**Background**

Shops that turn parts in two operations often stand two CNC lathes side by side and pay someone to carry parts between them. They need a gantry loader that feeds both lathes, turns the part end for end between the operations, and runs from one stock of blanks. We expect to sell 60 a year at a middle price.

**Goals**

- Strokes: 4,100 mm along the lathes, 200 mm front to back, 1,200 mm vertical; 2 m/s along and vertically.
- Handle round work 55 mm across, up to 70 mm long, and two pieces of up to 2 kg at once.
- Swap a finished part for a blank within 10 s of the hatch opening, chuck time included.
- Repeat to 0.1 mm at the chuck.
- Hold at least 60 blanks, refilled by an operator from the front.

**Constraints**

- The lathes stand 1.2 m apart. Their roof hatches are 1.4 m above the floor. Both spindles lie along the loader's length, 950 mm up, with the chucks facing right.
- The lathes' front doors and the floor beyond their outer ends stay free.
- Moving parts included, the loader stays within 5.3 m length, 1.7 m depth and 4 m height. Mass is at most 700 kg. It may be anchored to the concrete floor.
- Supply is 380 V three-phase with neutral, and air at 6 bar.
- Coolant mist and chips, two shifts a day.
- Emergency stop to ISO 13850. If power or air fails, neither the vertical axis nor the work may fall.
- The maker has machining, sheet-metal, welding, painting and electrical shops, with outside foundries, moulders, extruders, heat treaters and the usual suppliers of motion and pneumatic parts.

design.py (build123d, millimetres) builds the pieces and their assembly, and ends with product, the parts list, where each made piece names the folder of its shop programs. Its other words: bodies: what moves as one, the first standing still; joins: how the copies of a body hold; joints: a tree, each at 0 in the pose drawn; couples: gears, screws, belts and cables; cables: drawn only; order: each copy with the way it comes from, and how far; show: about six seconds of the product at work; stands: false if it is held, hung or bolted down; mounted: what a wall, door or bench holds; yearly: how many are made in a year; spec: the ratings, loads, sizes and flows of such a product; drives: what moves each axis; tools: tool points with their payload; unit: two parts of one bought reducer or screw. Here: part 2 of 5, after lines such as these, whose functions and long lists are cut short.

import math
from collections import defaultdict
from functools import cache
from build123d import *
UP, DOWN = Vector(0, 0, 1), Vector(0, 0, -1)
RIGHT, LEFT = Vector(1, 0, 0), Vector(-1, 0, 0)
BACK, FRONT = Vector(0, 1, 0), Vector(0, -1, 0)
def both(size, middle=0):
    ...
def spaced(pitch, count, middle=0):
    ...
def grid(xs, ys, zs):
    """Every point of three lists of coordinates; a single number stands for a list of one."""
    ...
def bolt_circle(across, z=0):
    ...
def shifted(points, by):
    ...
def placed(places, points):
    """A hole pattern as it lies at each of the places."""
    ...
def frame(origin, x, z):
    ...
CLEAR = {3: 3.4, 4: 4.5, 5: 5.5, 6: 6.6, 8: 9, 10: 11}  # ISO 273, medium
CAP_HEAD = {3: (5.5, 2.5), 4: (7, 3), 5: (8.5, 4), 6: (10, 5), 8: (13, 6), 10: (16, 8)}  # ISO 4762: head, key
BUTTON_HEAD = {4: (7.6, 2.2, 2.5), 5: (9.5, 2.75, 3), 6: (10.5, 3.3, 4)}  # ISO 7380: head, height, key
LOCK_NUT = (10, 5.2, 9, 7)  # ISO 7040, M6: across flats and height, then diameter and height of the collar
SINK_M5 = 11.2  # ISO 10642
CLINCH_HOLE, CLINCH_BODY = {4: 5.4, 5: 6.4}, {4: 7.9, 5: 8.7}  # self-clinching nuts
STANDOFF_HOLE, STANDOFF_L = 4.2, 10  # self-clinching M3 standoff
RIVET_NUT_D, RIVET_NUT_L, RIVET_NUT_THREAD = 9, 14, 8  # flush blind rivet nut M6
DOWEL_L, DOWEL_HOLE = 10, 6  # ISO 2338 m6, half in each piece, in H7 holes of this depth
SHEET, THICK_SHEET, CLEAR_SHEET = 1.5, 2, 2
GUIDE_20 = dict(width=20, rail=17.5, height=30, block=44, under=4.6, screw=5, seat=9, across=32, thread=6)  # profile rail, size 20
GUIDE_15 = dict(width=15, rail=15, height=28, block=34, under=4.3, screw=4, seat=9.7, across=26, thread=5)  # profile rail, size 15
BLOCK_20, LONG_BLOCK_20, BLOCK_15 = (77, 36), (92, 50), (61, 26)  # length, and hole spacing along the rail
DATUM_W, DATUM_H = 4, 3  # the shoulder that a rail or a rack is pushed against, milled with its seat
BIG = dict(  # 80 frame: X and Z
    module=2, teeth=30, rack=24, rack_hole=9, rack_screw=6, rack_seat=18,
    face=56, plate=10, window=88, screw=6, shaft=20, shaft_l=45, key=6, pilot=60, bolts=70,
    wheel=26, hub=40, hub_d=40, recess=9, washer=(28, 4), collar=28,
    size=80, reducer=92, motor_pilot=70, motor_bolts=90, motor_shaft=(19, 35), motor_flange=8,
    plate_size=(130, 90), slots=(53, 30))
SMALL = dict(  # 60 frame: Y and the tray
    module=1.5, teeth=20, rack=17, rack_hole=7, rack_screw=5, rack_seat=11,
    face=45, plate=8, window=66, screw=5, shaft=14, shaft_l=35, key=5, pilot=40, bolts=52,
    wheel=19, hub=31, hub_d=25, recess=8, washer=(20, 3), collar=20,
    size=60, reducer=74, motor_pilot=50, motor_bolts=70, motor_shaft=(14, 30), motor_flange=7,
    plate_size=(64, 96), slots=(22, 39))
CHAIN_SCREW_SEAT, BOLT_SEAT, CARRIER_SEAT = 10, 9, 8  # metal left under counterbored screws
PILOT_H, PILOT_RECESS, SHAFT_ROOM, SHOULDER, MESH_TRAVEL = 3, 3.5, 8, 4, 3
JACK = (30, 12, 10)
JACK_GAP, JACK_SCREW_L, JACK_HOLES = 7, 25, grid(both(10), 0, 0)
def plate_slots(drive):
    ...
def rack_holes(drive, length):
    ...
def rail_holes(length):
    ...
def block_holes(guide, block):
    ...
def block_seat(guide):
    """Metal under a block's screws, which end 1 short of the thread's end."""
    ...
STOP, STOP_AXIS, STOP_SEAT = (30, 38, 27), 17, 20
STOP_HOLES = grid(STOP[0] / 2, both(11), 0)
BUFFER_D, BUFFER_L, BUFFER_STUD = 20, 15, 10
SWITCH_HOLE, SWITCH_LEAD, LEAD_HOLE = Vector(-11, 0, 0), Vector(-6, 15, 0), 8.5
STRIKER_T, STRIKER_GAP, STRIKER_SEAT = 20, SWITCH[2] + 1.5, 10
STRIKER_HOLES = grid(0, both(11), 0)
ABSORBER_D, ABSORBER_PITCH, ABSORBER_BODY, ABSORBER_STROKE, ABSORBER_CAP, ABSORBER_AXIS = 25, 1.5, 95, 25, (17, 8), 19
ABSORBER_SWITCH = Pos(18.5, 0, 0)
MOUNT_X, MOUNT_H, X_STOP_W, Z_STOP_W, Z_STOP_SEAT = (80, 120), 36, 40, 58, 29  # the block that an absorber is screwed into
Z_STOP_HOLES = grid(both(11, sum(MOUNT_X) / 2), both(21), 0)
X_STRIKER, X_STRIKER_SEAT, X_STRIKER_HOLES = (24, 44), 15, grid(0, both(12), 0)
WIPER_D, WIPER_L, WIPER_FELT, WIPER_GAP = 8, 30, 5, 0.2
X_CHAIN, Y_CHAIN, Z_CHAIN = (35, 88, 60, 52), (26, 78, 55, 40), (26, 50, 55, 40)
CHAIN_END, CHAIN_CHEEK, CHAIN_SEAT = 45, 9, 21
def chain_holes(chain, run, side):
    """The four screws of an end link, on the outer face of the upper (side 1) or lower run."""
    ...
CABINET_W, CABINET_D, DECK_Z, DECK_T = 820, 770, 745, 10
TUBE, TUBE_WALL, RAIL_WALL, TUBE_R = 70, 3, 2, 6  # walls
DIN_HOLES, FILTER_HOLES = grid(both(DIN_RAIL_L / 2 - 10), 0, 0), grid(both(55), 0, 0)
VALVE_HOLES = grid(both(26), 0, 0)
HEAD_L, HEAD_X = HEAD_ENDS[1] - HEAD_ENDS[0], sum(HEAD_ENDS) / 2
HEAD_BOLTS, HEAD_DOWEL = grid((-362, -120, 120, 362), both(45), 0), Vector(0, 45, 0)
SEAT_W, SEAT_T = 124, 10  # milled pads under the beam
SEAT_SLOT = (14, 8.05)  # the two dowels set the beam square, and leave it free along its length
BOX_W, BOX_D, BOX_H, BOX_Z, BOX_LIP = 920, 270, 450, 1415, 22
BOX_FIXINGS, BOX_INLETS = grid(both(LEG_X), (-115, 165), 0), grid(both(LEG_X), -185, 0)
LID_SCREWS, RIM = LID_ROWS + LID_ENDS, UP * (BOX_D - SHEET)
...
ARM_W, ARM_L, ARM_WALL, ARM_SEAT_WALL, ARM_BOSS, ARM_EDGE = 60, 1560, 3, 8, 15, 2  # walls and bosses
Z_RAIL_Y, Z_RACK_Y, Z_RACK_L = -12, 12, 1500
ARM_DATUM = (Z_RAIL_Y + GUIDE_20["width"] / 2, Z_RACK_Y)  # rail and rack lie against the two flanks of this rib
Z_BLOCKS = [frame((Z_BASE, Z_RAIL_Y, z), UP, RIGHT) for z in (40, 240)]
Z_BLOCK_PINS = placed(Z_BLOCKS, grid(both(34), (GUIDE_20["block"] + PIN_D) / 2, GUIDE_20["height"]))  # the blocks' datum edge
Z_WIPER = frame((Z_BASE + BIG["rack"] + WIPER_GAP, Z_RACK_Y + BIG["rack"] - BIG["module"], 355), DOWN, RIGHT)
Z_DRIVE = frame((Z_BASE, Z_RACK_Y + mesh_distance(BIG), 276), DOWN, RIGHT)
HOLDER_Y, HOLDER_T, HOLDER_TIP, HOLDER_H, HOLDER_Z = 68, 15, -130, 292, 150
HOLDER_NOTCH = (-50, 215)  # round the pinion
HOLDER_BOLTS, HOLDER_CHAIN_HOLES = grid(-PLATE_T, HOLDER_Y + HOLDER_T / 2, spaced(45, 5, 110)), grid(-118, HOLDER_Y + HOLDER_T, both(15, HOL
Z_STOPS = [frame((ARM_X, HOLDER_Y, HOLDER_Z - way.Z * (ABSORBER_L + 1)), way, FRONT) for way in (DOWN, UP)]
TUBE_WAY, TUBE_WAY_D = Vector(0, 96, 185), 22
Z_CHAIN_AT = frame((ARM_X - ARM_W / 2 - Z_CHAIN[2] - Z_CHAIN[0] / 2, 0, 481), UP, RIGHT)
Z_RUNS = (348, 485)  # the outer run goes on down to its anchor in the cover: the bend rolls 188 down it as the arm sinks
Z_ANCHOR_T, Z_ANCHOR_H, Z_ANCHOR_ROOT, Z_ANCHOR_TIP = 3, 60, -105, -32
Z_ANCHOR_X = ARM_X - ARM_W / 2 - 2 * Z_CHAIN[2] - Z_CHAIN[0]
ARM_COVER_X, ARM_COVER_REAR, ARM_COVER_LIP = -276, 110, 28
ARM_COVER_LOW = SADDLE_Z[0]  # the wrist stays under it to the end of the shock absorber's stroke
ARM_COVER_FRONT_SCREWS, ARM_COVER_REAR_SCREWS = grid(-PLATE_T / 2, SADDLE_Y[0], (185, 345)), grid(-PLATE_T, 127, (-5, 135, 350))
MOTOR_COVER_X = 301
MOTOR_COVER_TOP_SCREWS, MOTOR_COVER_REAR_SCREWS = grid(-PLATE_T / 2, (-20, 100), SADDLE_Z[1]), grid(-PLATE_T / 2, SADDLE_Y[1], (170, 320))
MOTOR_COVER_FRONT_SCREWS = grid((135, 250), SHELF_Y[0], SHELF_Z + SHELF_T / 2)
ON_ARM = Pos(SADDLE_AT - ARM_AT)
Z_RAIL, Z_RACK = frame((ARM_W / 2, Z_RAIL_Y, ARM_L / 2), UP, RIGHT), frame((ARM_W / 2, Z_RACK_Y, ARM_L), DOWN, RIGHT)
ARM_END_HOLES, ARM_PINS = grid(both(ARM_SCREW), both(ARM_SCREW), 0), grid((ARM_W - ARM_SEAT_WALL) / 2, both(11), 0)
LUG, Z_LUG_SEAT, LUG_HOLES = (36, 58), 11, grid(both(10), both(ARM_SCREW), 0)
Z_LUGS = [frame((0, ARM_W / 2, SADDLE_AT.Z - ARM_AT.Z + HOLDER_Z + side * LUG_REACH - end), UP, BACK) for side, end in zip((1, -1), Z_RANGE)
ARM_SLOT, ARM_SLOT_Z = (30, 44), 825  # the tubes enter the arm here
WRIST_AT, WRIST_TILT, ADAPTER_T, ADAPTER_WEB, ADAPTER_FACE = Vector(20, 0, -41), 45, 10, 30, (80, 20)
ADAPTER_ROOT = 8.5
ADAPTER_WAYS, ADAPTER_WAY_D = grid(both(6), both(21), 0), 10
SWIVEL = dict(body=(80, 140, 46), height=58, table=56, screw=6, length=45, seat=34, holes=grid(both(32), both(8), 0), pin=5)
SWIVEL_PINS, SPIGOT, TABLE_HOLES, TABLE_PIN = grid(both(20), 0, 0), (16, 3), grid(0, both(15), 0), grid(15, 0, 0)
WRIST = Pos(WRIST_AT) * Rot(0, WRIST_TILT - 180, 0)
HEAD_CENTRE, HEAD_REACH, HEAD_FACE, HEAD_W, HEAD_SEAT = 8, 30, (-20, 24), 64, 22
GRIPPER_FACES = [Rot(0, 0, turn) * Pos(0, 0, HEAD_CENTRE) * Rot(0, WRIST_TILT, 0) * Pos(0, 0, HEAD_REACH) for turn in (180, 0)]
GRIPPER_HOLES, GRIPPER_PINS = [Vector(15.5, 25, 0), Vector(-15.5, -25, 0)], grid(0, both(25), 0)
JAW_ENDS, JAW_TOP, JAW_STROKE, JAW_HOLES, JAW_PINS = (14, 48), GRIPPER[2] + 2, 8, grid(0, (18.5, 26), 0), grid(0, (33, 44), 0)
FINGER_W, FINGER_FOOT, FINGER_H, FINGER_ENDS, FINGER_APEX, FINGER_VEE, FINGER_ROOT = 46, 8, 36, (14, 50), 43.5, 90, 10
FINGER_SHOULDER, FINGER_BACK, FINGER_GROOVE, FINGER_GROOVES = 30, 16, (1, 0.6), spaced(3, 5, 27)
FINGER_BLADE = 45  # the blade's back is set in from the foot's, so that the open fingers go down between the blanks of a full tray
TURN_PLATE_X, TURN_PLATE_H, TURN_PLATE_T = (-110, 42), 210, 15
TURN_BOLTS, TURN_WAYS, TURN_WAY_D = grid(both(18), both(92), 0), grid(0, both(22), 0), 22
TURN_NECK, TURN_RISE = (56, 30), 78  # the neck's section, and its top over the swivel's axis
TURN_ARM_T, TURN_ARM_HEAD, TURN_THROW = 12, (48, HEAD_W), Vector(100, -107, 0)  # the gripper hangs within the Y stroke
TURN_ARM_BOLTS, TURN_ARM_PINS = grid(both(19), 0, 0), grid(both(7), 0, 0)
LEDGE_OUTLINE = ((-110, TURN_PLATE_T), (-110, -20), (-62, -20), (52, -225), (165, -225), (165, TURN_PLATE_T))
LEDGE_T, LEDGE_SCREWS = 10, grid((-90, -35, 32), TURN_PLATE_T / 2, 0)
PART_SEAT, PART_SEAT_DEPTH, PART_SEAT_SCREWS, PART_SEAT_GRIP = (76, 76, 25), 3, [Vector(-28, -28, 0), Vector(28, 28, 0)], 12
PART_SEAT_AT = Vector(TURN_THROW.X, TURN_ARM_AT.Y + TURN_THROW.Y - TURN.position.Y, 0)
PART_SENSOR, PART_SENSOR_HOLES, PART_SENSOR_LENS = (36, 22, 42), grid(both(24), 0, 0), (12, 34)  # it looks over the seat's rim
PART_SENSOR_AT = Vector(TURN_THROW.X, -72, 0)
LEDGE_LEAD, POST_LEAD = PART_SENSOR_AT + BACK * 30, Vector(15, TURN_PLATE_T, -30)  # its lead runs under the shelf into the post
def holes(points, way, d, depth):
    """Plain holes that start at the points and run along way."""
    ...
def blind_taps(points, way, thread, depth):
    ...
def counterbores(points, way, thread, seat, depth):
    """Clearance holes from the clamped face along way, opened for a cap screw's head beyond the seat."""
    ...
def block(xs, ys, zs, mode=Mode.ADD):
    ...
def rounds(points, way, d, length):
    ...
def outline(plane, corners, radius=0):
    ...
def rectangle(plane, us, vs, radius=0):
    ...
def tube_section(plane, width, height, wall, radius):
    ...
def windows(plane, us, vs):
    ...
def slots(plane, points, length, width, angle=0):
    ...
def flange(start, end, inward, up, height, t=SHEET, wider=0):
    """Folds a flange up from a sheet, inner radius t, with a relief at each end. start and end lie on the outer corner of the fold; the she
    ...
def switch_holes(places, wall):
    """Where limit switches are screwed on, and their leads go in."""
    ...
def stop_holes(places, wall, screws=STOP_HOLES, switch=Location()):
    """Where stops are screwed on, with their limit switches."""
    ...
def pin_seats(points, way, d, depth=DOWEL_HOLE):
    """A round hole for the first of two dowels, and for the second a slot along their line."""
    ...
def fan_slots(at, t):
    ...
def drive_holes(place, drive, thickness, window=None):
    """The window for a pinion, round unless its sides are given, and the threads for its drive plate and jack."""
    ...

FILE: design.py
def make_box_lid():
    with BuildPart() as lid:
        extrude(rectangle(Plane.XY, both(BOX_W / 2), both(BOX_H / 2), 4), SHEET)
        holes(LID_SCREWS, UP, CLEAR[5], SHEET)
        holes(shifted(FAN_HOLES, LID_VENT), UP, CLINCH_HOLE[4], SHEET)
        fan_slots(LID_VENT, SHEET)
    return lid.part


SERVO_DRIVE_SCREWS = placed([Pos(at) for at in SERVO_DRIVES_AT.values()], SERVO_DRIVE_HOLES)
CHASSIS_SCREWS = SERVO_DRIVE_SCREWS + shifted(CONTROLLER_HOLES, CONTROLLER_AT) + placed([Pos(at) for at in RESISTORS_AT.values()], RESISTOR_HOLES) + shifted(DIN_HOLES, BOX_RAIL)


def make_chassis():
    """A hat section for the drives, its face on z = 0; the box's own screws hold its feet."""
    x, (low, high), drop, t = CHASSIS_WEB / 2, CHASSIS_ENDS, CHASSIS_RISE - SHEET, THICK_SHEET
    with BuildPart() as plate:
        extrude(rectangle(Plane.XY, both(x), CHASSIS_ENDS), -t)
        for side in (-1, 1):
            flange((side * x, low), (side * x, high), LEFT * side, DOWN, drop, t)
            flange((side * (x - t), low, -drop), (side * (x - t), high, -drop), UP, RIGHT * side, CHASSIS_W / 2 - x + t, t)
        holes(shifted(BOX_FIXINGS, DOWN * drop), UP, CLEAR[6], t)
        holes(CHASSIS_SCREWS, DOWN, CLINCH_HOLE[4], t)
        holes(shifted(BOARD_HOLES, BOARD_AT), DOWN, STANDOFF_HOLE, t)
    return plate.part


def make_relay_board():
    with BuildPart() as board:
        with BuildSketch():
            Rectangle(*BOARD)
        extrude(amount=BOARD_T)
        holes(BOARD_HOLES, UP, 3.2, BOARD_T)
    return board.part


# ================================================================ beam
def along_beam(xs, points):
    return placed([Pos(x, 0, 0) for x in xs], points)


HANGER_PLACES = [Pos(x, BEAM_W / 2, -GUARD_H / 2) for x in both(HANGER_X)]
HANGER_TOP_HOLES, HANGER_LOW_HOLES = [p for p in HANGER_HOLES if p.Z > 0], [p for p in HANGER_HOLES if p.Z < 0]


def make_beam():
    seats = [Pos(x - BEAM_AT.X, 0, -BEAM_H) for x in both(HEAD_X)]
    with BuildPart() as beam:
        extrude(tube_section(Plane.YZ.shift_origin((0, 0, -BEAM_H / 2)), BEAM_W, BEAM_H, BEAM_WALL, BEAM_R), BEAM_L / 2, both=True)
        switch_holes([at * ABSORBER_SWITCH for at in X_STOPS], BEAM_WALL)
        holes(placed(RAIL_PADS, rail_holes(RAIL_PAD_L)), DOWN, 5, BEAM_WALL)  # tapped through pad and wall, so that no screw can bottom
        holes(shifted(X_RACK_HOLES, DOWN * PAD_H), DOWN, 6, BEAM_WALL)
        holes(placed(seats, HEAD_BOLTS), UP, 10, BEAM_WALL)
        holes(along_beam(BRACKET_X, BRACKET_HOLES) + along_beam(TROUGH_ARM_X, TROUGH_ARM_HOLES) + placed(HANGER_PLACES, HANGER_TOP_HOLES), FRONT, 6, BEAM_WALL)
        holes([BEAM_LEADS], FRONT, BEAM_LEADS_D, BEAM_WALL)
    return beam.part


def datum_pad(length, width, heights, screws, thread):
    """A seat along x, with a shoulder on its +y side."""
    (low, seat), y = heights, width / 2
    section = [(-y, low), (y + DATUM_W, low), (y + DATUM_W, seat + DATUM_H), (y, seat + DATUM_H), (y, seat), (-y, seat)]
    with BuildPart() as pad:
        extrude(outline(Plane.YZ, section), length / 2, both=True)
        holes([Vector(p.X, p.Y, seat) for p in screws], DOWN, thread, seat - low)
    return pad.part


@cache
def make_rail_pad():
    return datum_pad(RAIL_PAD_L, GUIDE_20["width"], (0, PAD_H), rail_holes(RAIL_PAD_L), 5)


@cache
def make_rack_pad():
    screws = shifted(rack_holes(BIG, RACK_PAD_L), -Vector(RACK_PAD_L / 2, RACK_PAD_W / 2))
    return datum_pad(RACK_PAD_L, RACK_PAD_W, (0, PAD_H), screws, 6)


@cache
def make_beam_seat():
    with BuildPart() as seat:
        extrude(rectangle(Plane.XY, both(HEAD_L / 2), both(SEAT_W / 2)), SEAT_T)
        holes(HEAD_BOLTS, UP, 10, SEAT_T)
        extrude(slots(Plane.XY, [HEAD_DOWEL], *SEAT_SLOT), SEAT_T, mode=Mode.SUBTRACT)
    return seat.part


@cache
def make_beam_plug():
    with BuildPart() as plug:
        with BuildSketch():
            RectangleRounded(BEAM_W - 2 * BEAM_WALL, BEAM_H - 2 * BEAM_WALL, BEAM_R)
            RectangleRounded(70, 50, 10, mode=Mode.SUBTRACT)
        extrude(amount=-PLUG_T)
        holes(PLUG_HOLES, DOWN, 5, PLUG_T)
    return plug.part


def cap(size, radius, rise, screws):
    with BuildPart() as plate:
        with BuildSketch():
            with Locations((0, rise)):
                RectangleRounded(*size, radius)
        extrude(amount=CAP_T)
        with Locations(*shifted(screws, UP * CAP_T)):
            CounterSinkHole(CLEAR[5] / 2, SINK_M5 / 2, counter_sink_angle=90)
    return plate.part


@cache
def make_beam_cap():
    return cap(BEAM_CAP, BEAM_R, CAP_RISE, PLUG_HOLES)


def make_nose_cap():
    return cap(NOSE_CAP, NOSE_CAP_R, 0, NOSE_HOLES)


@cache
def make_stop():
    with BuildPart() as stop:
        extrude(rectangle(Plane.XY, (0, STOP[0]), both(STOP[1] / 2)), STOP[2])
        counterbores(STOP_HOLES, UP, 6, STOP_SEAT, STOP[2])
        blind_taps([UP * STOP_AXIS], RIGHT, 6, BUFFER_STUD + 2)
    return stop.part


def absorber_mount(width):
    with BuildPart() as mount:
        extrude(rectangle(Plane.XY, MOUNT_X, both(width / 2)), MOUNT_H)
        holes([Vector(MOUNT_X[0], 0, ABSORBER_AXIS)], RIGHT, ABSORBER_D, MOUNT_X[1] - MOUNT_X[0])
    return mount.part


@cache
def make_x_stop():
    return absorber_mount(X_STOP_W)


@cache
def make_z_stop():
    with BuildPart() as stop:
        add(absorber_mount(Z_STOP_W))
        counterbores(Z_STOP_HOLES, UP, 6, Z_STOP_SEAT, MOUNT_H)
    return stop.part


def striker(gap, size=(STRIKER_T, STOP[1]), screws=STRIKER_HOLES, seat=STRIKER_SEAT, thread=6):
    """Of steel, for the limit switch to sense: it reaches across the gap to a stop's base, passes over the switch and meets the buffer or absorber."""
    with BuildPart() as bar:
        extrude(rectangle(Plane.XY, both(size[0] / 2), both(size[1] / 2)), gap - STRIKER_GAP)
        counterbores(screws, UP, thread, seat, gap - STRIKER_GAP)
    return bar.part


@cache
def make_x_striker():
    return striker(PAD_H + GUIDE_20["height"], X_STRIKER, X_STRIKER_HOLES, X_STRIKER_SEAT, 8)


def make_y_striker():
    return striker(GUIDE_15["height"])


def make_tray_striker():
    return striker(CARRIER_Z - RISER, seat=TRAY_STRIKER_SEAT)


@cache
def make_z_lug():
    return striker(HOLDER_Y - ARM_W / 2, LUG, LUG_HOLES, Z_LUG_SEAT)


def trough(ends, width, height):
    """A channel along x that an energy chain lies in."""
    with BuildPart() as channel:
        extrude(rectangle(Plane.XY, ends, both(width / 2)), THICK_SHEET)
        for side in (-1, 1):
            flange((ends[0], side * width / 2), (ends[1], side * width / 2), FRONT * side, UP, height, THICK_SHEET)
    return channel.part


X_TROUGHS = grid(spaced(X_TROUGH[0], 2, X_TROUGH_X), X_CHAIN_AT.Y, X_TROUGH_Z)
X_ANCHOR_HOLES = shifted(chain_holes(X_CHAIN, X_RUNS[0], -1), X_CHAIN_AT)


@cache
def make_x_trough():
    """The holes take the chain's fixed end in the first length, and drain the second."""
    with BuildPart() as channel:
        add(trough(both(X_TROUGH[0] / 2), *X_TROUGH[1:]))
        holes(shifted(X_ANCHOR_HOLES, -X_TROUGHS[0]), DOWN, CLEAR[4], THICK_SHEET)
    return channel.part


@cache
def make_x_trough_arm():
    x, low = TROUGH_ARM_W / 2, X_TROUGH_Z - TROUGH_ARM_T
    with BuildPart() as arm:
        extrude(rectangle(Plane.XY.offset(low), both(x), (BEAM_W / 2, X_CHAIN_AT.Y + X_TROUGH[1] / 2)), TROUGH_ARM_T)
        flange((-x, BEAM_W / 2, low), (x, BEAM_W / 2, low), BACK, UP, TROUGH_ARM_TOP - low, TROUGH_ARM_T)
        holes(TROUGH_ARM_HOLES, BACK, CLEAR[6], TROUGH_ARM_T)
    return arm.part


# ================================================================ guard and fence
def guard(length, groups, group_pitch, foot_holes=()):
    """A front section, its face on y = 0, with windows of 6 x 3 openings."""
    x, z = length / 2, GUARD_H / 2
    columns = [u for middle in spaced(group_pitch, groups) for u in spaced(WINDOW_PITCH, 6, middle)]
    with BuildPart() as sheet:
        extrude(rectangle(Plane.XZ, both(x), both(z)), -GUARD_T)
        for side in (-1, 1):
            flange((GUARD_CORNER - x, 0, side * z), (x - GUARD_CORNER, 0, side * z), DOWN * side, BACK, GUARD_LIP, GUARD_T)
            flange((side * x, 0, GUARD_CORNER - z), (side * x, 0, z - GUARD_CORNER), LEFT * side, BACK, GUARD_LIP, GUARD_T)
            holes(shifted(GUARD_BOLTS, RIGHT * side * x), LEFT * side, CLEAR[6], GUARD_T)
        if foot_holes:
            holes(foot_holes, UP, CLEAR[6], GUARD_T)
        extrude(windows(Plane.XZ, columns, spaced(WINDOW_PITCH, 3)), -GUARD_T, mode=Mode.SUBTRACT)
    return sheet.part


def pane(columns, rows):
    """Clear, over a group of windows and an edge round them; it lies on z = 0."""
    width, height = (WINDOW_PITCH * (count - 1) + WINDOW + 2 * PANE_EDGE for count in (columns, rows))
    with BuildPart() as sheet:
        extrude(rectangle(Plane.XY, both(width / 2), both(height / 2), WINDOW_R), CLEAR_SHEET)
    return sheet.part


@cache
def make_guard_pane():
    return pane(6, 3)


@cache
def make_end_pane():
    return pane(7, 3)


def make_fence_pane():
    return pane(13, 2)


@cache
def make_high_side_pane():
    return pane(6, 2)


@cache
def make_low_side_pane():
    return pane(3, 4)


def make_mid_guard():
    return guard(MID_GUARD_L, 3, MID_GROUP_PITCH)


@cache
def make_side_guard():
    on_brackets = [Pos(bracket - middle, BRACKET_TUBE / 2, -GUARD_H / 2) for bracket, middle in zip(BRACKET_X, SIDE_GUARD_X)]
    return guard(SIDE_GUARD_L, 4, SIDE_GROUP_PITCH, placed(on_brackets, BRACKET_CAP_HOLES))


@cache
def make_end_guard():
    """The right end, its face on x = 0; turned over, it is the left one."""
    z, hanger = GUARD_H / 2, Vector(HANGER_X - GUARD_L / 2, GUARD_D)
    with BuildPart() as sheet:
        extrude(rectangle(Plane.YZ, (0, GUARD_D), both(z)), -GUARD_T)
        flange((0, GUARD_D, GUARD_CORNER - z), (0, GUARD_D, z - GUARD_CORNER), FRONT, LEFT, GUARD_RETURN, GUARD_T)
        for side in (-1, 1):
            flange((0, GUARD_LIP + 1, side * z), (0, GUARD_D - GUARD_CORNER, side * z), DOWN * side, LEFT, END_LIP, GUARD_T)
        holes(GUARD_BOLTS, LEFT, CLEAR[6], GUARD_T)
        holes(shifted(HANGER_HOLES, hanger), FRONT, CLEAR[6], GUARD_T)
        extrude(slots(Plane.XZ.offset(-GUARD_D), grid(hanger.X, both(HANGER_SLOT_Z), 0), *HANGER_SLOT), GUARD_T, mode=Mode.SUBTRACT)
        extrude(windows(Plane.YZ, spaced(WINDOW_PITCH, 7, GUARD_D / 2), spaced(WINDOW_PITCH, 3)), -GUARD_T, mode=Mode.SUBTRACT)
    return sheet.part


@cache
def make_hanger():
    width, height, t = HANGER
    with BuildPart() as plate:
        extrude(rectangle(Plane.XZ, both(width / 2), both(height / 2), 4), -t)
        extrude(slots(Plane.XZ, [Vector(0, -HANGER_SLOT_Z)], *HANGER_SLOT), -t, mode=Mode.SUBTRACT)
        holes(HANGER_TOP_HOLES, BACK, CLEAR[6], t)
        holes(HANGER_LOW_HOLES, BACK, 6, t)
    return plate.part


def bracket_tube(length):
    with BuildPart() as tube:
        extrude(tube_section(Plane.XY, BRACKET_TUBE, BRACKET_TUBE, BRACKET_WALL, BRACKET_R), length)
    return tube.part


@cache
def make_bracket_drop():
    return bracket_tube(BRACKET_DROP_L)


@cache
def make_bracket_arm():
    return bracket_tube(BRACKET_ARM_L)


@cache
def make_bracket_post():
    return bracket_tube(BRACKET_POST_L)


@cache
def make_bracket_plate():
    width, height, t = BRACKET_PLATE
    with BuildPart() as plate:
        extrude(rectangle(Plane.XZ, both(width / 2), both(height / 2), 4), -t)
        holes(shifted(BRACKET_HOLES, Vector(0, -BEAM_W / 2, -BRACKET_PLATE_Z)), BACK, CLEAR[6], t)
    return plate.part


@cache
def make_bracket_cap():
    with BuildPart() as plate:
        with BuildSketch():
            RectangleRounded(*BRACKET_CAP[:2], BRACKET_R)
        extrude(amount=-BRACKET_CAP[2])
        holes(BRACKET_CAP_HOLES, DOWN, CLEAR[6], BRACKET_CAP[2])
    return plate.part


@cache
def make_bracket_web():
    (length, height), (y, z, d) = BRACKET_WEB, BRACKET_WEB_HOLE
    with BuildPart() as web:
        with BuildSketch(Plane.YZ):
            Polygon((0, 0), (length, 0), (length, 6), (10, height), (0, height), align=None)
            with Locations((y, z)):
                Circle(d / 2, mode=Mode.SUBTRACT)
        extrude(amount=BRACKET_WEB_T / 2, both=True)
    return web.part


def make_fence_front():
    x, (width, height), columns = CABINET_W / 2, FENCE_OPENING, spaced(WINDOW_PITCH, 13)
    with BuildPart() as sheet:
        with BuildSketch(Plane.XZ):
            Rectangle(CABINET_W, FENCE_H, align=(Align.CENTER, Align.MIN))
            RectangleRounded(width, 2 * height, FENCE_OPENING_R, mode=Mode.SUBTRACT)
        extrude(amount=-GUARD_T)
        flange((FENCE_LIP + 1 - x, 0, FENCE_H), (x - FENCE_LIP - 1, 0, FENCE_H), DOWN, BACK, FENCE_FRONT_LIP, GUARD_T)
        extrude(windows(Plane.XZ, columns, FENCE_ROWS[0]), -GUARD_T, mode=Mode.SUBTRACT)
        extrude(windows(Plane.XZ, columns[:4] + columns[-4:], FENCE_ROWS[1]), -GUARD_T, mode=Mode.SUBTRACT)
        holes(grid(both(FENCE_SCREW_X), 0, FENCE_BOLT_Z), BACK, CLEAR[5], GUARD_T)
    return sheet.part


def make_right_fence():
    """Its face is x = 0, its front edge y = 0."""
    columns, knee = spaced(WINDOW_PITCH, 6, FENCE_D / 2), FENCE_BAND_Z - FENCE_CHAMFER
    corners = [(0, 0), (FENCE_LEG, 0), (FENCE_LEG, knee), (FENCE_LEG + FENCE_CHAMFER, FENCE_BAND_Z), (FENCE_D, FENCE_BAND_Z), (FENCE_D, FENCE_H), (0, FENCE_H)]
    with BuildPart() as sheet:
        extrude(outline(Plane.YZ, corners), -GUARD_T)
        flange((0, 0, GUARD_CORNER), (0, 0, FENCE_H - GUARD_CORNER), BACK, LEFT, FENCE_LIP, GUARD_T)
        flange((0, GUARD_CORNER, FENCE_H), (0, FENCE_D - GUARD_CORNER, FENCE_H), DOWN, LEFT, FENCE_LIP, GUARD_T)
        flange((0, FENCE_D, FENCE_BAND_Z), (0, FENCE_D, FENCE_H - GUARD_CORNER), FRONT, LEFT, FENCE_LIP, GUARD_T)
        flange((0, GUARD_CORNER, 0), (0, FENCE_LEG - GUARD_CORNER, 0), UP, LEFT, FENCE_LIP, GUARD_T)
        flange((0, FENCE_LEG, GUARD_CORNER), (0, FENCE_LEG, knee - 10), FRONT, LEFT, FENCE_LIP, GUARD_T)
        extrude(windows(Plane.YZ, columns, FENCE_ROWS), -GUARD_T, mode=Mode.SUBTRACT)
        extrude(windows(Plane.YZ, columns[:3], FENCE_LOW_ROWS), -GUARD_T, mode=Mode.SUBTRACT)
        holes(grid(-FENCE_INSET, 0, FENCE_BOLT_Z), BACK, CLINCH_HOLE[5], GUARD_T)
        holes(grid(-FENCE_INSET, FENCE_D, FENCE_POST_Z), FRONT, CLEAR[5], GUARD_T)
        holes(grid(-FENCE_INSET, FENCE_FOOT_Y, 0), UP, CLEAR[5], GUARD_T)
    return sheet.part


def make_left_fence():
    with BuildPart() as sheet:
        add(make_right_fence())
        mirror(about=Plane.YZ, mode=Mode.REPLACE)
        holes([FENCE_BUTTON], RIGHT, 22.5, GUARD_T)  # IEC 60947 mounting hole
    return sheet.part


# ================================================================ tray slide
@cache
def make_slide_tube():
    with BuildPart() as tube:
        extrude(tube_section(Plane.YZ, *SLIDE_TUBE, TUBE_WALL, SLIDE_R), (SLIDE_ENDS[1] - SLIDE_ENDS[0]) / 2, both=True)
        holes(shifted(rail_holes(TRAY_RAIL_L), UP * SLIDE_TUBE[1] / 2), DOWN, 4, TUBE_WALL)
    return tube.part


@cache
def make_slide_pad():
    return datum_pad(TRAY_RAIL_L, GUIDE_15["width"], (-SLIDE_PAD_H, 0), rail_holes(TRAY_RAIL_L), 4)


def make_slide_end():
    with BuildPart() as tube:
        extrude(tube_section(Plane.YZ, *SLIDE_TUBE, TUBE_WALL, SLIDE_R), SLIDE_W / 2, both=True)
    return tube.part


@cache
def make_riser():
    with BuildPart() as angle:
        extrude(outline(Plane.YZ, [(0, 0), (RISER, 0), (RISER, RISER_T), (RISER_T, RISER_T), (RISER_T, RISER), (0, RISER)]), SLIDE_W / 2, both=True)
        holes(RISER_BOLTS, UP, CLEAR[8], RISER_T)
    return angle.part


def bridge(ends, bearing_holes, stop):
    """A plate under the slide's tubes for one bearing of the ball screw and one stop."""
    middle = Vector(0, sum(ends) / 2, RISER)
    with BuildPart() as plate:
        with BuildSketch():
            RectangleRounded(BRIDGE_W, ends[1] - ends[0], 4)
        extrude(amount=-BRIDGE_T)
        holes(shifted(bearing_holes, -middle), DOWN, 6, BRIDGE_T)
        stop_holes([Pos(-middle) * stop], BRIDGE_T)
    return plate.part


def make_front_bridge():
    return bridge(FRONT_BRIDGE, END_BEARING_HOLES, TRAY_STOPS[0])


def make_rear_bridge():
    return bridge(REAR_BRIDGE, MOTOR_MOUNT_HOLES, TRAY_STOPS[1])

def make_bearing_packer():
    """Lifts the floating bearing to the height of the motor's bracket."""
    with BuildPart() as packer:
        extrude(rectangle(Plane.XY, both(END_BEARING[0] / 2), both(END_BEARING[1] / 2), 2), PACKER_T)
        holes([Vector(p.X, 0) for p in END_BEARING_HOLES], UP, CLEAR[6], PACKER_T)
    return packer.part


def make_nut_bracket():
    """Its origin is on the screw's axis, in the face that takes the nut's flange."""
    width, length, height = NUT_BRACKET
    top = CARRIER_Z - SCREW_Z
    with BuildPart() as bracket:
        extrude(rectangle(Plane.XZ, both(width / 2), (top - height, top), 3), -length)
        holes([Vector()], BACK, NUT_BODY + 0.1, length)
        blind_taps([Vector(p.X, 0, p.Y) for p in bolt_circle(NUT_BOLTS)], BACK, 5, 12)
        blind_taps(shifted(NUT_BRACKET_HOLES, Vector(0, -NUT_Y, -SCREW_Z)), DOWN, 6, 14)
    return bracket.part


TRAY_BLOCK_HOLES = placed(TRAY_BLOCKS, block_holes(GUIDE_15, BLOCK_15))
TRAY_STRIKER = frame(TRAY_STRIKER_AT, BACK, DOWN)


def make_carrier():
    under = DOWN * CARRIER_Z
    with BuildPart() as plate:
        extrude(rectangle(Plane.XY, both(CARRIER_W / 2), CARRIER_ENDS, 10), CARRIER_T)
        for ends in CARRIER_WINDOWS:
            extrude(rectangle(Plane.XY, both(CARRIER_WINDOW_W / 2), ends, 20), CARRIER_T, mode=Mode.SUBTRACT)
        counterbores(shifted(TRAY_BLOCK_HOLES, under), UP, 4, block_seat(GUIDE_15), CARRIER_T)
        counterbores(shifted(NUT_BRACKET_HOLES, under), UP, 6, CARRIER_SEAT, CARRIER_T)
        holes(shifted(placed([TRAY_STRIKER], STRIKER_HOLES), under), UP, 6, CARRIER_T)
        holes(TRAY_PINS, UP, TRAY_PIN_STUD[0], CARRIER_T)
    return plate.part


def make_nest_tray():
    (width, length, t), (front, rear) = TRAY, shifted(TRAY_PINS, FRONT * TRAY_Y)
    with BuildPart() as tray:
        with BuildSketch():
            RectangleRounded(width, length, 5)
        extrude(amount=t)
        with Locations((0, 0, t)), GridLocations(NEST_PITCH, NEST_PITCH, *NEST_COUNT):
            CounterBoreHole(NEST_SUMP_D / 2, NEST_D / 2, NEST_DEPTH, NEST_DEPTH + NEST_SUMP)
        chamfer(tray.edges().filter_by(GeomType.CIRCLE).group_by(Axis.Z)[-1].filter_by(lambda e: e.radius > NEST_SUMP_D / 2), NEST_CHAMFER)
        holes([front], UP, PIN_D + TRAY_PIN_PLAY, t)
        extrude(slots(Plane.XY, [rear], TRAY_SLOT_L, PIN_D + TRAY_PIN_PLAY, 90), t, mode=Mode.SUBTRACT)
    return tray.part


# ================================================================ carriage and cross beam
X_BLOCK_HOLES = placed(X_BLOCKS, block_holes(GUIDE_20, BLOCK_20))
X_DRIVER_HOLES = placed([X_CHAIN_ON_CARRIAGE * Pos(0, 0, CHAIN_RISER)], chain_holes(X_CHAIN, X_RUNS[1], 1))
CARRIAGE_SCREWS = shifted(PUMP_HOLES, PUMP_AT) + shifted(HUB_HOLES, CARRIAGE_HUB_AT)


def make_carriage():
    (left, right), (front, rear), (x, y) = CARRIAGE_X, CARRIAGE_Y, CARRIAGE_WAIST
    (u, v), depth = CARRIAGE_RELIEF_X, CARRIAGE_RELIEF
    relief = [(u - depth, front), (u, front + depth), (v, front + depth), (v + depth, front)]
    with BuildPart() as plate:
        extrude(outline(Plane.XY, [(left, front), *relief, (right, front), (right, rear), (x, rear), (x, y), (left, y)], 10), -PLATE_T)
        extrude(rectangle(Plane.XY, both(CARRIAGE_SLOT[0] / 2, CARRIAGE_SLOT_X), both(CARRIAGE_SLOT[1] / 2, X_CHAIN_AT.Y), 10), -PLATE_T, mode=Mode.SUBTRACT)
        drive_holes(X_DRIVE, BIG, PLATE_T, X_WINDOW)
        counterbores(X_BLOCK_HOLES, UP, 5, block_seat(GUIDE_20), PLATE_T)
        counterbores(X_DRIVER_HOLES, UP, 4, CHAIN_SCREW_SEAT, PLATE_T)
        holes(placed(X_STRIKERS, X_STRIKER_HOLES), UP, 8, PLATE_T)
        holes(CROSS_BOLTS, DOWN, 8, PLATE_T)
        holes(CROSS_DOWELS, DOWN, PIN_D, PLATE_T)
        holes([X_WIPER.position], UP, WIPER_D, WIPER_L)
        blind_taps(CARRIAGE_SCREWS, DOWN, 4, 10)
        blind_taps(HOOD_SIDE_SCREWS, LEFT, 4, 10)
        blind_taps(HOOD_REAR_SCREWS, FRONT, 4, 10)
    return plate.part


def make_chain_riser():
    """Its origin is that of the end link's outer face."""
    with BuildPart() as riser:
        extrude(rectangle(Plane.XY, both(CHAIN_END / 2), both(X_CHAIN[1] / 2 + 4), 3), CHAIN_RISER)
        holes([Vector(p.X, p.Y) for p in chain_holes(X_CHAIN, CHAIN_END / 2, 1)], UP, CLEAR[4], CHAIN_RISER)
    return riser.part


def profile(width, height, edge, walls, boss):
    """Outer and inner corners of a hollow extrusion with a screw boss in each corner; walls: left, right, top and bottom."""
    x, y = width / 2, height / 2
    left, right, top, u, v = walls[0] - x, x - walls[1], y - walls[2], x - boss, y - boss
    outer = [(edge - x, -y), (x - edge, -y), (x, edge - y), (x, y - edge), (x - edge, y), (edge - x, y), (-x, y - edge), (-x, edge - y)]
    inner = [(-u, -top), (u, -top), (u, -v), (right, -v), (right, v), (u, v), (u, top), (-u, top), (-u, v), (left, v), (left, -v), (-u, -v)]
    return outer, inner


CROSS_PROFILE = profile(CROSS_W, CROSS_H, CROSS_EDGE, (CROSS_SIDE, CROSS_SIDE, CROSS_WALL), CROSS_BOSS)
ARM_PROFILE = profile(ARM_W, ARM_W, ARM_EDGE, (ARM_WALL, ARM_SEAT_WALL, ARM_WALL), ARM_BOSS)
Y_RAIL_HOLES, Y_RACK_HOLES = placed(Y_RAILS, rail_holes(Y_RAIL_L)), placed([Y_RACK], rack_holes(SMALL, Y_RACK_L))
Y_ARM_PLACES = [Pos(0, y, 0) for y in Y_ARM_Y]


def make_cross_beam():
    nose, length = Plane(NOSE), CROSS_ENDS[1] - CROSS_ENDS[0]
    with BuildPart() as beam:
        extrude(outline(nose, CROSS_PROFILE[0]), -length)
        extrude(outline(nose, CROSS_PROFILE[1]), -length, mode=Mode.SUBTRACT)
        block((-CROSS_W / 2 - DATUM_H, -CROSS_W / 2), CROSS_ENDS, CROSS_DATUM)
        holes(Y_RAIL_HOLES, RIGHT, 4, CROSS_SIDE)
        stop_holes(Y_STOPS, CROSS_SIDE)
        blind_taps(Y_RACK_HOLES, DOWN, 5, 11)
        holes(CROSS_BOLTS, UP, CLEAR[8], CROSS_WALL)
        pin_seats(CROSS_DOWELS, UP, PIN_D, CROSS_WALL)
        holes(shifted(CROSS_BOLTS, UP * CROSS_H), DOWN, CROSS_ACCESS, CROSS_WALL)
        holes(placed(Y_ARM_PLACES, Y_ARM_HOLES), LEFT, 6, CROSS_SIDE)
        blind_taps(placed([NOSE], NOSE_HOLES), BACK, 5, 14)
    return beam.part


@cache
def make_y_trough_arm():
    x, y, low = CROSS_W / 2, Y_ARM_W / 2, Y_TROUGH_Z - TROUGH_ARM_T
    with BuildPart() as arm:
        extrude(rectangle(Plane.XY.offset(low), (x, Y_ARM_TIP), both(y)), TROUGH_ARM_T)
        flange((x, -y, low), (x, y, low), RIGHT, UP, Y_ARM_H - low, TROUGH_ARM_T)
        holes(Y_ARM_HOLES, RIGHT, CLEAR[6], TROUGH_ARM_T)
    return arm.part


Y_TROUGH_AT = frame((Y_TROUGH_X, 0, Y_TROUGH_Z), BACK, UP)
Y_ANCHOR_HOLES = placed([Y_CHAIN_AT], chain_holes(Y_CHAIN, Y_RUNS[0], -1))


def make_y_trough():
    with BuildPart() as channel:
        add(trough(Y_TROUGH_ENDS, Y_TROUGH_W, Y_TROUGH_H))
        holes(placed([Y_TROUGH_AT.inverse()], Y_ANCHOR_HOLES), DOWN, CLEAR[4], THICK_SHEET)
    return channel.part


def make_carriage_hood():
    """Clear, folded hot; its right and rear walls reach down over the carriage's edges."""
    (left, right), front, rear, t = HOOD_X, HOOD_FRONT, CARRIAGE_Y[1] + CLEAR_SHEET, CLEAR_SHEET
    c, top, long = 3 * t, HOOD_H, HOOD_H + HOOD_SKIRT
    with BuildPart() as hood:
        extrude(rectangle(Plane.XY.offset(top), HOOD_X, (front, rear)), -t)
        flange((left + c, front, top), (right - c, front, top), BACK, DOWN, top, t, c - t - 0.5)
        flange((left + c, rear, top), (right - c, rear, top), FRONT, DOWN, long, t, c - t - 0.5)
        flange((left, front + c, top), (left, rear - c, top), RIGHT, DOWN, top, t, c)
        flange((right, front + c, top), (right, rear - c, top), LEFT, DOWN, long, t, c)
        extrude(rectangle(Plane.XZ.offset(-front), both(CROSS_W / 2 + DATUM_H + 2), both(CROSS_H + 2), 3), -t, mode=Mode.SUBTRACT)
        extrude(rectangle(Plane.YZ.offset(right), HOOD_NOTCH, (-2 * HOOD_SKIRT, HOOD_NOTCH_H), 6), -t, mode=Mode.SUBTRACT)
        holes(HOOD_SIDE_SCREWS, RIGHT, CLEAR[4], t)
        holes(HOOD_REAR_SCREWS, BACK, CLEAR[4], t)
    return hood.part


# ================================================================ pieces of a rack drive, about its axis
def drive_plate(drive):
    """Carries a reducer on its pilot; the slots and the jack set the mesh."""
    t = drive["plate"]
    with BuildPart() as plate:
        with BuildSketch():
            RectangleRounded(*drive["plate_size"], 4)
            Circle((drive["collar"] + SHAFT_ROOM) / 2, mode=Mode.SUBTRACT)
        extrude(amount=-t)
        holes([Vector()], DOWN, drive["pilot"], PILOT_RECESS)  # H7, for the reducer's pilot
        chamfer(plate.edges().filter_by(GeomType.CIRCLE).group_by(Axis.Z)[-1].sort_by(SortBy.RADIUS)[-1], 0.5)
        holes(bolt_circle(drive["bolts"]), DOWN, CLEAR[drive["screw"]], t)
        extrude(slots(Plane.XY, plate_slots(drive), CLEAR[drive["screw"]] + MESH_TRAVEL, CLEAR[drive["screw"]], 90), -t, mode=Mode.SUBTRACT)
    return plate.part


@cache
def make_big_drive_plate():
    return drive_plate(BIG)


def make_small_drive_plate():
    return drive_plate(SMALL)


@cache
def make_jack():
    length, width, height = JACK
    with BuildPart() as jack:
        extrude(rectangle(Plane.XY, both(length / 2), both(width / 2)), height)
        holes(JACK_HOLES, UP, CLEAR[4], height)
        holes([Vector(0, -width / 2, height / 2)], BACK, 5, width)
    return jack.part


def ring(outer, bore, length):
    with BuildPart() as turned:
        with BuildSketch(Plane.XZ):
            with Locations((bore / 2, 0)):
                Rectangle((outer - bore) / 2, length, align=Align.MIN)
        revolve(axis=Axis.Z)
        chamfer(turned.edges().filter_by(GeomType.CIRCLE), 0.3)
    return turned.part


def spacer_size(drive):
    return drive["collar"], drive["shaft"] + 0.1, drive["face"] - SHOULDER - drive["hub"]


def end_washer_size(drive):
    return drive["washer"][0], CLEAR[drive["screw"]], drive["washer"][1]


@cache
def make_big_spacer():
    return ring(*spacer_size(BIG))


def make_small_spacer():
    return ring(*spacer_size(SMALL))


@cache
def make_big_end_washer():
    return ring(*end_washer_size(BIG))


def make_small_end_washer():
    return ring(*end_washer_size(SMALL))


# ================================================================ saddle
Y_BLOCK_HOLES, Z_BLOCK_HOLES = placed(Y_BLOCKS, block_holes(GUIDE_15, BLOCK_15)), placed(Z_BLOCKS, block_holes(GUIDE_20, LONG_BLOCK_20))


def make_saddle():
    (front, rear), (low, top), (nose, chin) = SADDLE_Y, SADDLE_Z, SADDLE_NOSE
    with BuildPart() as plate:
        extrude(outline(Plane.YZ, [(nose, low), (rear, low), (rear, top), (front, top), (front, chin), (nose, chin)], 8), -PLATE_T)
        drive_holes(Z_DRIVE, BIG, PLATE_T)
        counterbores(Y_BLOCK_HOLES, LEFT, 4, block_seat(GUIDE_15), PLATE_T)
        counterbores(Z_BLOCK_HOLES, RIGHT, 5, block_seat(GUIDE_20), PLATE_T)
        holes(Z_BLOCK_PINS, RIGHT, PIN_D, PLATE_T)
        holes([Z_WIPER.position], RIGHT, WIPER_D, WIPER_L)
        counterbores(SHELF_BOLTS, LEFT, 6, BOLT_SEAT, PLATE_T)
        counterbores(HOLDER_BOLTS, RIGHT, 6, BOLT_SEAT, PLATE_T)
        holes(placed([Y_STRIKER], STRIKER_HOLES), LEFT, 6, PLATE_T)
        holes([TUBE_WAY], LEFT, TUBE_WAY_D, PLATE_T)
        blind_taps(ARM_COVER_REAR_SCREWS, RIGHT, 4, 10)
        blind_taps(ARM_COVER_FRONT_SCREWS, BACK, 4, 10)
        blind_taps(MOTOR_COVER_TOP_SCREWS, DOWN, 4, 10)
        blind_taps(MOTOR_COVER_REAR_SCREWS, FRONT, 4, 10)
    return plate.part


Y_DRIVER_HOLES = placed([ON_SADDLE * Y_CHAIN_AT], chain_holes(Y_CHAIN, Y_RUNS[1], 1))
SHELF_SCREWS = shifted(VALVE_HOLES, VALVES_AT) + shifted(HUB_HOLES, SADDLE_HUB_AT)


def make_shelf():
    with BuildPart() as plate:
        extrude(rectangle(Plane.XY.offset(SHELF_Z), (0, SHELF_L), SHELF_Y, 2), SHELF_T)
        drive_holes(Y_DRIVE, SMALL, SHELF_T)
        counterbores(Y_DRIVER_HOLES, UP, 4, CHAIN_SCREW_SEAT, SHELF_T)
        blind_taps(SHELF_SCREWS, DOWN, 4, 10)
        blind_taps(SHELF_BOLTS, RIGHT, 6, 13)
        blind_taps(MOTOR_COVER_FRONT_SCREWS, BACK, 4, 10)
    return plate.part


def make_stop_holder():
    (low, top), (x, z) = both(HOLDER_H / 2, HOLDER_Z), HOLDER_NOTCH
    with BuildPart() as plate:
        extrude(outline(Plane.XZ.offset(-HOLDER_Y), [(HOLDER_TIP, low), (-PLATE_T, low), (-PLATE_T, z), (x, z), (x, top), (HOLDER_TIP, top)], 7), -HOLDER_T)
        stop_holes(Z_STOPS, HOLDER_T, Z_STOP_HOLES, ABSORBER_SWITCH)
        holes(HOLDER_CHAIN_HOLES, FRONT, 5, HOLDER_T)
        blind_taps(HOLDER_BOLTS, LEFT, 6, 13)
    return plate.part


Z_ANCHOR_HOLES = placed([Z_CHAIN_AT], chain_holes(Z_CHAIN, Z_RUNS[0], -1))


def make_chain_anchor():
    t, (low, high) = Z_ANCHOR_T, both(Z_ANCHOR_H / 2, HOLDER_Z)
    x, y = Z_ANCHOR_X - t, HOLDER_Y + HOLDER_T + t
    with BuildPart() as angle:
        extrude(rectangle(Plane.XZ.offset(-y), (x, Z_ANCHOR_ROOT), (low, high)), t)
        flange((x, y, low), (x, y, high), RIGHT, FRONT, y - Z_ANCHOR_TIP, t)
        holes(HOLDER_CHAIN_HOLES, BACK, CLEAR[5], t)
        holes(Z_ANCHOR_HOLES, LEFT, CLEAR[4], t)
    return angle.part


def make_arm_cover():
    """Open above and below for the arm; the front wall laps onto the saddle's edge above its nose."""
    x, front, rear, low, top, inner = ARM_COVER_X, COVER_FRONT, ARM_COVER_REAR - SHEET, ARM_COVER_LOW, COVER_TOP, -PLATE_T
    with BuildPart() as cover:
        extrude(rectangle(Plane.YZ.offset(x), (front, rear), (low, top)), SHEET)
        flange((x, front, low), (x, front, top), BACK, RIGHT, -x)
        flange((x, rear, low), (x, rear, top), FRONT, RIGHT, END_FLANGE)
        extrude(rectangle(Plane.XZ.offset(-front), (inner - 1, 0), (low, SHELF_Z - 10)), -SHEET, mode=Mode.SUBTRACT)
        holes(ARM_COVER_FRONT_SCREWS, FRONT, CLEAR[4], SHEET)
    return cover.part


def make_arm_cover_back():
    """Spot welded to the cover's lip, as so deep a channel can't be folded in one"""
    x, y, heights = -PLATE_T, ARM_COVER_REAR - SHEET, (ARM_COVER_LOW, COVER_TOP)
    with BuildPart() as back:
        extrude(rectangle(Plane.XZ.offset(-y), (ARM_COVER_X + 2 * SHEET, x), heights), -SHEET)
        flange((x, y, heights[0]), (x, y, heights[1]), LEFT, BACK, ARM_COVER_LIP)
        holes(ARM_COVER_REAR_SCREWS, LEFT, CLEAR[4], SHEET)
    return back.part


def make_motor_cover():
    """Clear, folded hot, over the motors of Y and Z."""
    left, right, front, rear, top, t = -PLATE_T, MOTOR_COVER_X, COVER_FRONT, SADDLE_Y[1] + CLEAR_SHEET, COVER_TOP, CLEAR_SHEET
    c, height = 3 * t, COVER_TOP - SHELF_Z
    with BuildPart() as cover:
        extrude(rectangle(Plane.XY.offset(top), (left, right), (front, rear)), -t)
        block((left, 0.5), (front, front + c), (top - t, top), Mode.SUBTRACT)
        flange((0.5, front, top), (right - c, front, top), BACK, DOWN, height, t)
        flange((left, rear, top), (right - c, rear, top), FRONT, DOWN, height, t)
        flange((right, front + c, top), (right, rear - c, top), LEFT, DOWN, height, t, c)
        holes(MOTOR_COVER_TOP_SCREWS, UP, CLEAR[4], t)
        holes(MOTOR_COVER_REAR_SCREWS, BACK, CLEAR[4], t)
        holes(MOTOR_COVER_FRONT_SCREWS, FRONT, CLEAR[4], t)
    return cover.part


# ================================================================ arm, wrist and turnover
Z_RAIL_HOLES, Z_RACK_HOLES = placed([Z_RAIL], rail_holes(ARM_L)), placed([Z_RACK], rack_holes(BIG, Z_RACK_L))
Z_DRIVER_HOLES = placed([ON_ARM * Z_CHAIN_AT], chain_holes(Z_CHAIN, Z_RUNS[1], 1))


def make_arm():
    with BuildPart() as arm:
        extrude(outline(Plane.XY, ARM_PROFILE[0]), ARM_L)
        extrude(outline(Plane.XY, ARM_PROFILE[1]), ARM_L, mode=Mode.SUBTRACT)
        block((ARM_W / 2, ARM_W / 2 + DATUM_H), ARM_DATUM, (0, ARM_L))
        holes(Z_RAIL_HOLES, LEFT, 5, ARM_SEAT_WALL)
        holes(Z_RACK_HOLES, LEFT, 6, ARM_BOSS)
        blind_taps(placed(Z_LUGS, LUG_HOLES), FRONT, 6, 11)
        blind_taps(Z_DRIVER_HOLES, RIGHT, 4, 11)
        blind_taps(ARM_END_HOLES, UP, 6, 17)
        holes(ARM_PINS, UP, 4, DOWEL_HOLE)
        extrude(rectangle(Plane.YZ.offset(-ARM_W / 2), both(ARM_SLOT[0] / 2), both(ARM_SLOT[1] / 2, ARM_SLOT_Z), 6), ARM_WALL, mode=Mode.SUBTRACT)
    return arm.part


def make_wrist_adapter():
    """A flange for the arm's end, and a web that holds the swivel at its tilt."""
    low, back = placed([WRIST], grid(-ADAPTER_FACE[0] / 2, 0, (0, -ADAPTER_FACE[1])))
    x, inward = ARM_W / 2, -Plane(WRIST).z_dir
    root = (WRIST_AT.X + (WRIST_AT.Z + ADAPTER_T) / math.tan(math.radians(WRIST_TILT)), -ADAPTER_T)
    with BuildPart() as adapter:
        with BuildSketch(Plane.XZ) as web:
            Polygon((-x, 0), (-x, -ADAPTER_T), root, (low.X, low.Z), (back.X, back.Z), (x, 0), align=None)
            fillet(web.vertices().sort_by_distance((*root, 0))[0], ADAPTER_ROOT)
        extrude(amount=ADAPTER_WEB / 2, both=True)
        extrude(rectangle(Plane.XY, both(x), both(x)), -ADAPTER_T)
        holes(ARM_END_HOLES, DOWN, CLEAR[6], ADAPTER_T)
        pin_seats(ARM_PINS, DOWN, 4)
        holes(ADAPTER_WAYS, DOWN, ADAPTER_WAY_D, ADAPTER_T)
        blind_taps(placed([WRIST], SWIVEL["holes"]), inward, SWIVEL["screw"], 13)
        holes(placed([WRIST], SWIVEL_PINS), inward, SWIVEL["pin"], DOWEL_HOLE)
    return adapter.part


def table_holes(height):
    """The side of a piece that sits on a swivel's table."""
    holes([Vector()], UP, SPIGOT[0], SPIGOT[1] + 1)
    holes(TABLE_PIN, UP, 5, DOWEL_HOLE)
    counterbores(TABLE_HOLES, UP, 6, HEAD_SEAT, height)


def make_wrist_head():
    """Two gripper faces at a right angle, alike about the swivel's axis."""
    ridge, shoulder = placed(GRIPPER_FACES[1:], grid(HEAD_FACE, 0, 0))
    half = [(shoulder.X - shoulder.Z, 0), (shoulder.X, shoulder.Z), (ridge.X, ridge.Z)]
    with BuildPart() as head:
        extrude(outline(Plane.XZ, half + [(-x, z) for x, z in half[::-1]]), HEAD_W / 2, both=True)
        table_holes(ridge.Z)
        for face in GRIPPER_FACES:
            blind_taps(placed([face], GRIPPER_HOLES), -Plane(face).z_dir, 4, 11)
            holes(placed([face], GRIPPER_PINS), -Plane(face).z_dir, 5, DOWEL_HOLE)
    return head.part


def vee(plane, deeper=0):
    """The room before a finger's vee, or that room made deeper."""
    half, x = math.radians(FINGER_VEE / 2), FINGER_W
    apex = FINGER_APEX + deeper / math.sin(half)
    with BuildSketch(plane) as room:
        Polygon((-x, apex - x / math.tan(half)), (x, apex - x / math.tan(half)), (0, apex), align=None)
        fillet(room.vertices().sort_by(Axis.Y)[-1], FINGER_ROOT + deeper)
    return room.sketch


@cache
def make_finger():
    (inner, outer), x, (width, depth) = FINGER_ENDS, FINGER_W / 2, FINGER_GROOVE
    half = [(x, inner), (x, FINGER_SHOULDER), (FINGER_BACK / 2, outer)]
    with BuildPart() as finger:
        extrude(outline(Plane.XY, half + [(-u, v) for u, v in half[::-1]]), FINGER_H)
        extrude(vee(Plane.XY.offset(FINGER_FOOT)), FINGER_H, mode=Mode.SUBTRACT)
        block(both(x), (FINGER_BLADE, outer), (FINGER_FOOT, FINGER_H), Mode.SUBTRACT)
        for z in FINGER_GROOVES:  # they break the film of coolant
            extrude(vee(Plane.XY.offset(z), depth), width, mode=Mode.SUBTRACT)
        holes(JAW_HOLES, UP, CLEAR[4], FINGER_FOOT)
        holes(JAW_PINS, UP, 3, DOWEL_HOLE)
    return finger.part


def make_turn_plate():
    with BuildPart() as plate:
        extrude(rectangle(Plane.XY, TURN_PLATE_X, both(TURN_PLATE_H / 2), 2), -TURN_PLATE_T)
        holes(TURN_BOLTS, DOWN, CLEAR[5], TURN_PLATE_T)
        holes(SWIVEL["holes"], DOWN, SWIVEL["screw"], TURN_PLATE_T)
        holes(SWIVEL_PINS, DOWN, SWIVEL["pin"], TURN_PLATE_T)
        holes(TURN_WAYS, DOWN, TURN_WAY_D + 6, TURN_PLATE_T)
        blind_taps([Vector(p.X, -TURN_PLATE_H / 2, -p.Y) for p in LEDGE_SCREWS], BACK, 5, 12)
    return plate.part


def make_ledge():
    with BuildPart() as plate:
        extrude(outline(Plane.XY, LEDGE_OUTLINE, 4), -LEDGE_T)
        holes(LEDGE_SCREWS, DOWN, CLEAR[5], LEDGE_T)
        holes(shifted(PART_SEAT_SCREWS, PART_SEAT_AT), DOWN, 5, LEDGE_T)
        holes(shifted(PART_SENSOR_HOLES, PART_SENSOR_AT), DOWN, 4, LEDGE_T)
        holes([LEDGE_LEAD], DOWN, LEAD_HOLE, LEDGE_T)
    return plate.part


def make_part_seat():
    """A shallow nest; it is set true under the turnover's gripper in the play of its screws."""
    width, length, height = PART_SEAT
    with BuildPart() as seat:
        extrude(rectangle(Plane.XY, both(width / 2), both(length / 2), 4), height)
        holes([UP * height], DOWN, NEST_D, PART_SEAT_DEPTH)
        chamfer(seat.edges().filter_by(GeomType.CIRCLE).group_by(Axis.Z)[-1].sort_by(SortBy.RADIUS)[-1], NEST_CHAMFER)
        counterbores(PART_SEAT_SCREWS, UP, 5, PART_SEAT_GRIP, height)
    return seat.part


def make_turn_neck():
    """Round about the swivel's table, with a flat top for the arm; x points up."""
    (width, t), top = TURN_NECK, frame((TURN_RISE, 0, TURN_NECK[1] / 2), BACK, RIGHT)
    with BuildPart() as neck:
        with BuildSketch():
            Circle(width / 2)
            Rectangle(TURN_RISE, width, align=(Align.MIN, Align.CENTER))
        extrude(amount=t)
        table_holes(t)
        blind_taps(placed([top], TURN_ARM_BOLTS), LEFT, 6, 15)
        pin_seats(placed([top], TURN_ARM_PINS), LEFT, 5)
    return neck.part


TURN_GRIPPER = frame(TURN_THROW, RIGHT, DOWN)


def make_turn_arm():
    """Its origin is the middle of the neck's top; the gripper hangs under its far end."""
    (x, y), (u, v) = (size / 2 for size in TURN_NECK), (size / 2 for size in TURN_ARM_HEAD)
    (left, right), (front, rear) = both(u, TURN_THROW.X), both(v, TURN_THROW.Y)
    with BuildPart() as arm:
        extrude(outline(Plane.XY, [(-x, y), (-x, -y), (left, front), (right, front), (right, rear), (x, y)], 3), TURN_ARM_T)
        holes(TURN_ARM_BOLTS, UP, CLEAR[6], TURN_ARM_T)
        holes(TURN_ARM_PINS + placed([TURN_GRIPPER], GRIPPER_PINS), UP, 5, TURN_ARM_T)
        holes(placed([TURN_GRIPPER], GRIPPER_HOLES), UP, 4, TURN_ARM_T)
    return arm.part


# ================================================================ standard parts
def shank(d, length):
    with BuildSketch(Plane.XZ) as half:
        tip = min(0.12 * d, 0.6)
        Polygon((0, 0), (0, -length), (d / 2 - tip, -length), (d / 2, tip - length), (d / 2, 0), align=None)
    return half.sketch


def hexagon(z, across):
    with BuildSketch(Plane.XY.offset(z)) as shape:
        RegularPolygon(across / 2, 6, major_radius=False)
    return shape.sketch

@cache
def make_cap_screw(d, length):
    head, key = CAP_HEAD[d]
    with BuildPart() as screw:
        revolve(shank(d, length))
        revolve(outline(Plane.XZ, [(0, 0), (head / 2, 0), (head / 2, 0.9 * d), (0.45 * head, d), (0, d)]))
        extrude(hexagon(d, key), -0.55 * d, mode=Mode.SUBTRACT)
    return screw.part


@cache
def make_button_screw(d, length):
    head, height, key = BUTTON_HEAD[d]
    with BuildPart() as screw:
        revolve(shank(d, length))
        revolve(outline(Plane.XZ, [(0, 0), (head / 2, 0), (head / 2, 0.15 * height), (0.45 * head, 0.4 * height), (0.25 * head, height), (0, height)]))
        extrude(hexagon(height, key), -0.6 * height, mode=Mode.SUBTRACT)
    return screw.part


@cache
def make_pan_screw():
    with BuildPart() as screw:
        revolve(shank(3, 6))
        revolve(outline(Plane.XZ, [(0, 0), (2.8, 0), (2.8, 1.1), (1.6, 2.4), (0, 2.4)]))
    return screw.part


@cache
def make_sunk_screw():
    with BuildPart() as screw:
        revolve(shank(5, 20))
        revolve(outline(Plane.XZ, [(0, 0), (SINK_M5 / 2, 0), (2.5, 2.5 - SINK_M5 / 2), (0, 2.5 - SINK_M5 / 2)]))
        extrude(hexagon(0, 3), -2, mode=Mode.SUBTRACT)
    return screw.part


@cache
def make_set_screw():
    with BuildPart() as screw:
        revolve(shank(5, JACK_SCREW_L))
        extrude(hexagon(0, 2.5), -3, mode=Mode.SUBTRACT)
    return screw.part


@cache
def make_nut(d, across, height):
    with BuildPart() as nut:
        extrude(hexagon(0, across), height)
        holes([Vector()], UP, d, height)
    return nut.part


@cache
def make_lock_nut():
    across, height, collar, top = LOCK_NUT
    with BuildPart() as nut:
        extrude(hexagon(0, across), height)
        rounds([Vector()], UP, collar, top)
        holes([Vector()], UP, 6, top)
    return nut.part


@cache
def make_sleeve(bore, outer, length):
    with BuildPart() as sleeve:
        rounds([Vector()], UP, outer, length)
        holes([Vector()], UP, bore, length)
    return sleeve.part


@cache
def make_dowel(d, length):
    with BuildPart() as pin:
        rounds([Vector()], UP, d, length)
        chamfer(pin.edges().filter_by(GeomType.CIRCLE), min(0.15 * d, 0.6))
    return pin.part


@cache
def make_tray_pin():
    r, top = PIN_D / 2, TRAY_PIN_H
    with BuildPart() as pin:
        revolve(outline(Plane.XZ, [(0, 0), (r, 0), (r, top - TRAY_PIN_NOSE), (r - 2, top), (0, top)]))
        rounds([Vector()], DOWN, *TRAY_PIN_STUD)
        with BuildSketch(Plane.XY.offset(top)):
            RegularPolygon(TRAY_PIN_KEY / 2, 6, major_radius=False)
        extrude(amount=-TRAY_PIN_KEY, mode=Mode.SUBTRACT)
    return pin.part


@cache
def make_clinch_nut(d):
    with BuildPart() as nut:
        rounds([Vector()], UP, CLINCH_BODY[d], 2)
        rounds([Vector()], DOWN, CLINCH_HOLE[d], 0.9)
        holes([UP * 2], DOWN, d, 3)
    return nut.part


@cache
def make_rivet_nut():
    with BuildPart() as nut:
        rounds([Vector()], DOWN, RIVET_NUT_D, RIVET_NUT_L)
        holes([Vector()], DOWN, 6, RIVET_NUT_L)
        holes([Vector()], DOWN, CLEAR[6], RIVET_NUT_L - RIVET_NUT_THREAD)
    return nut.part
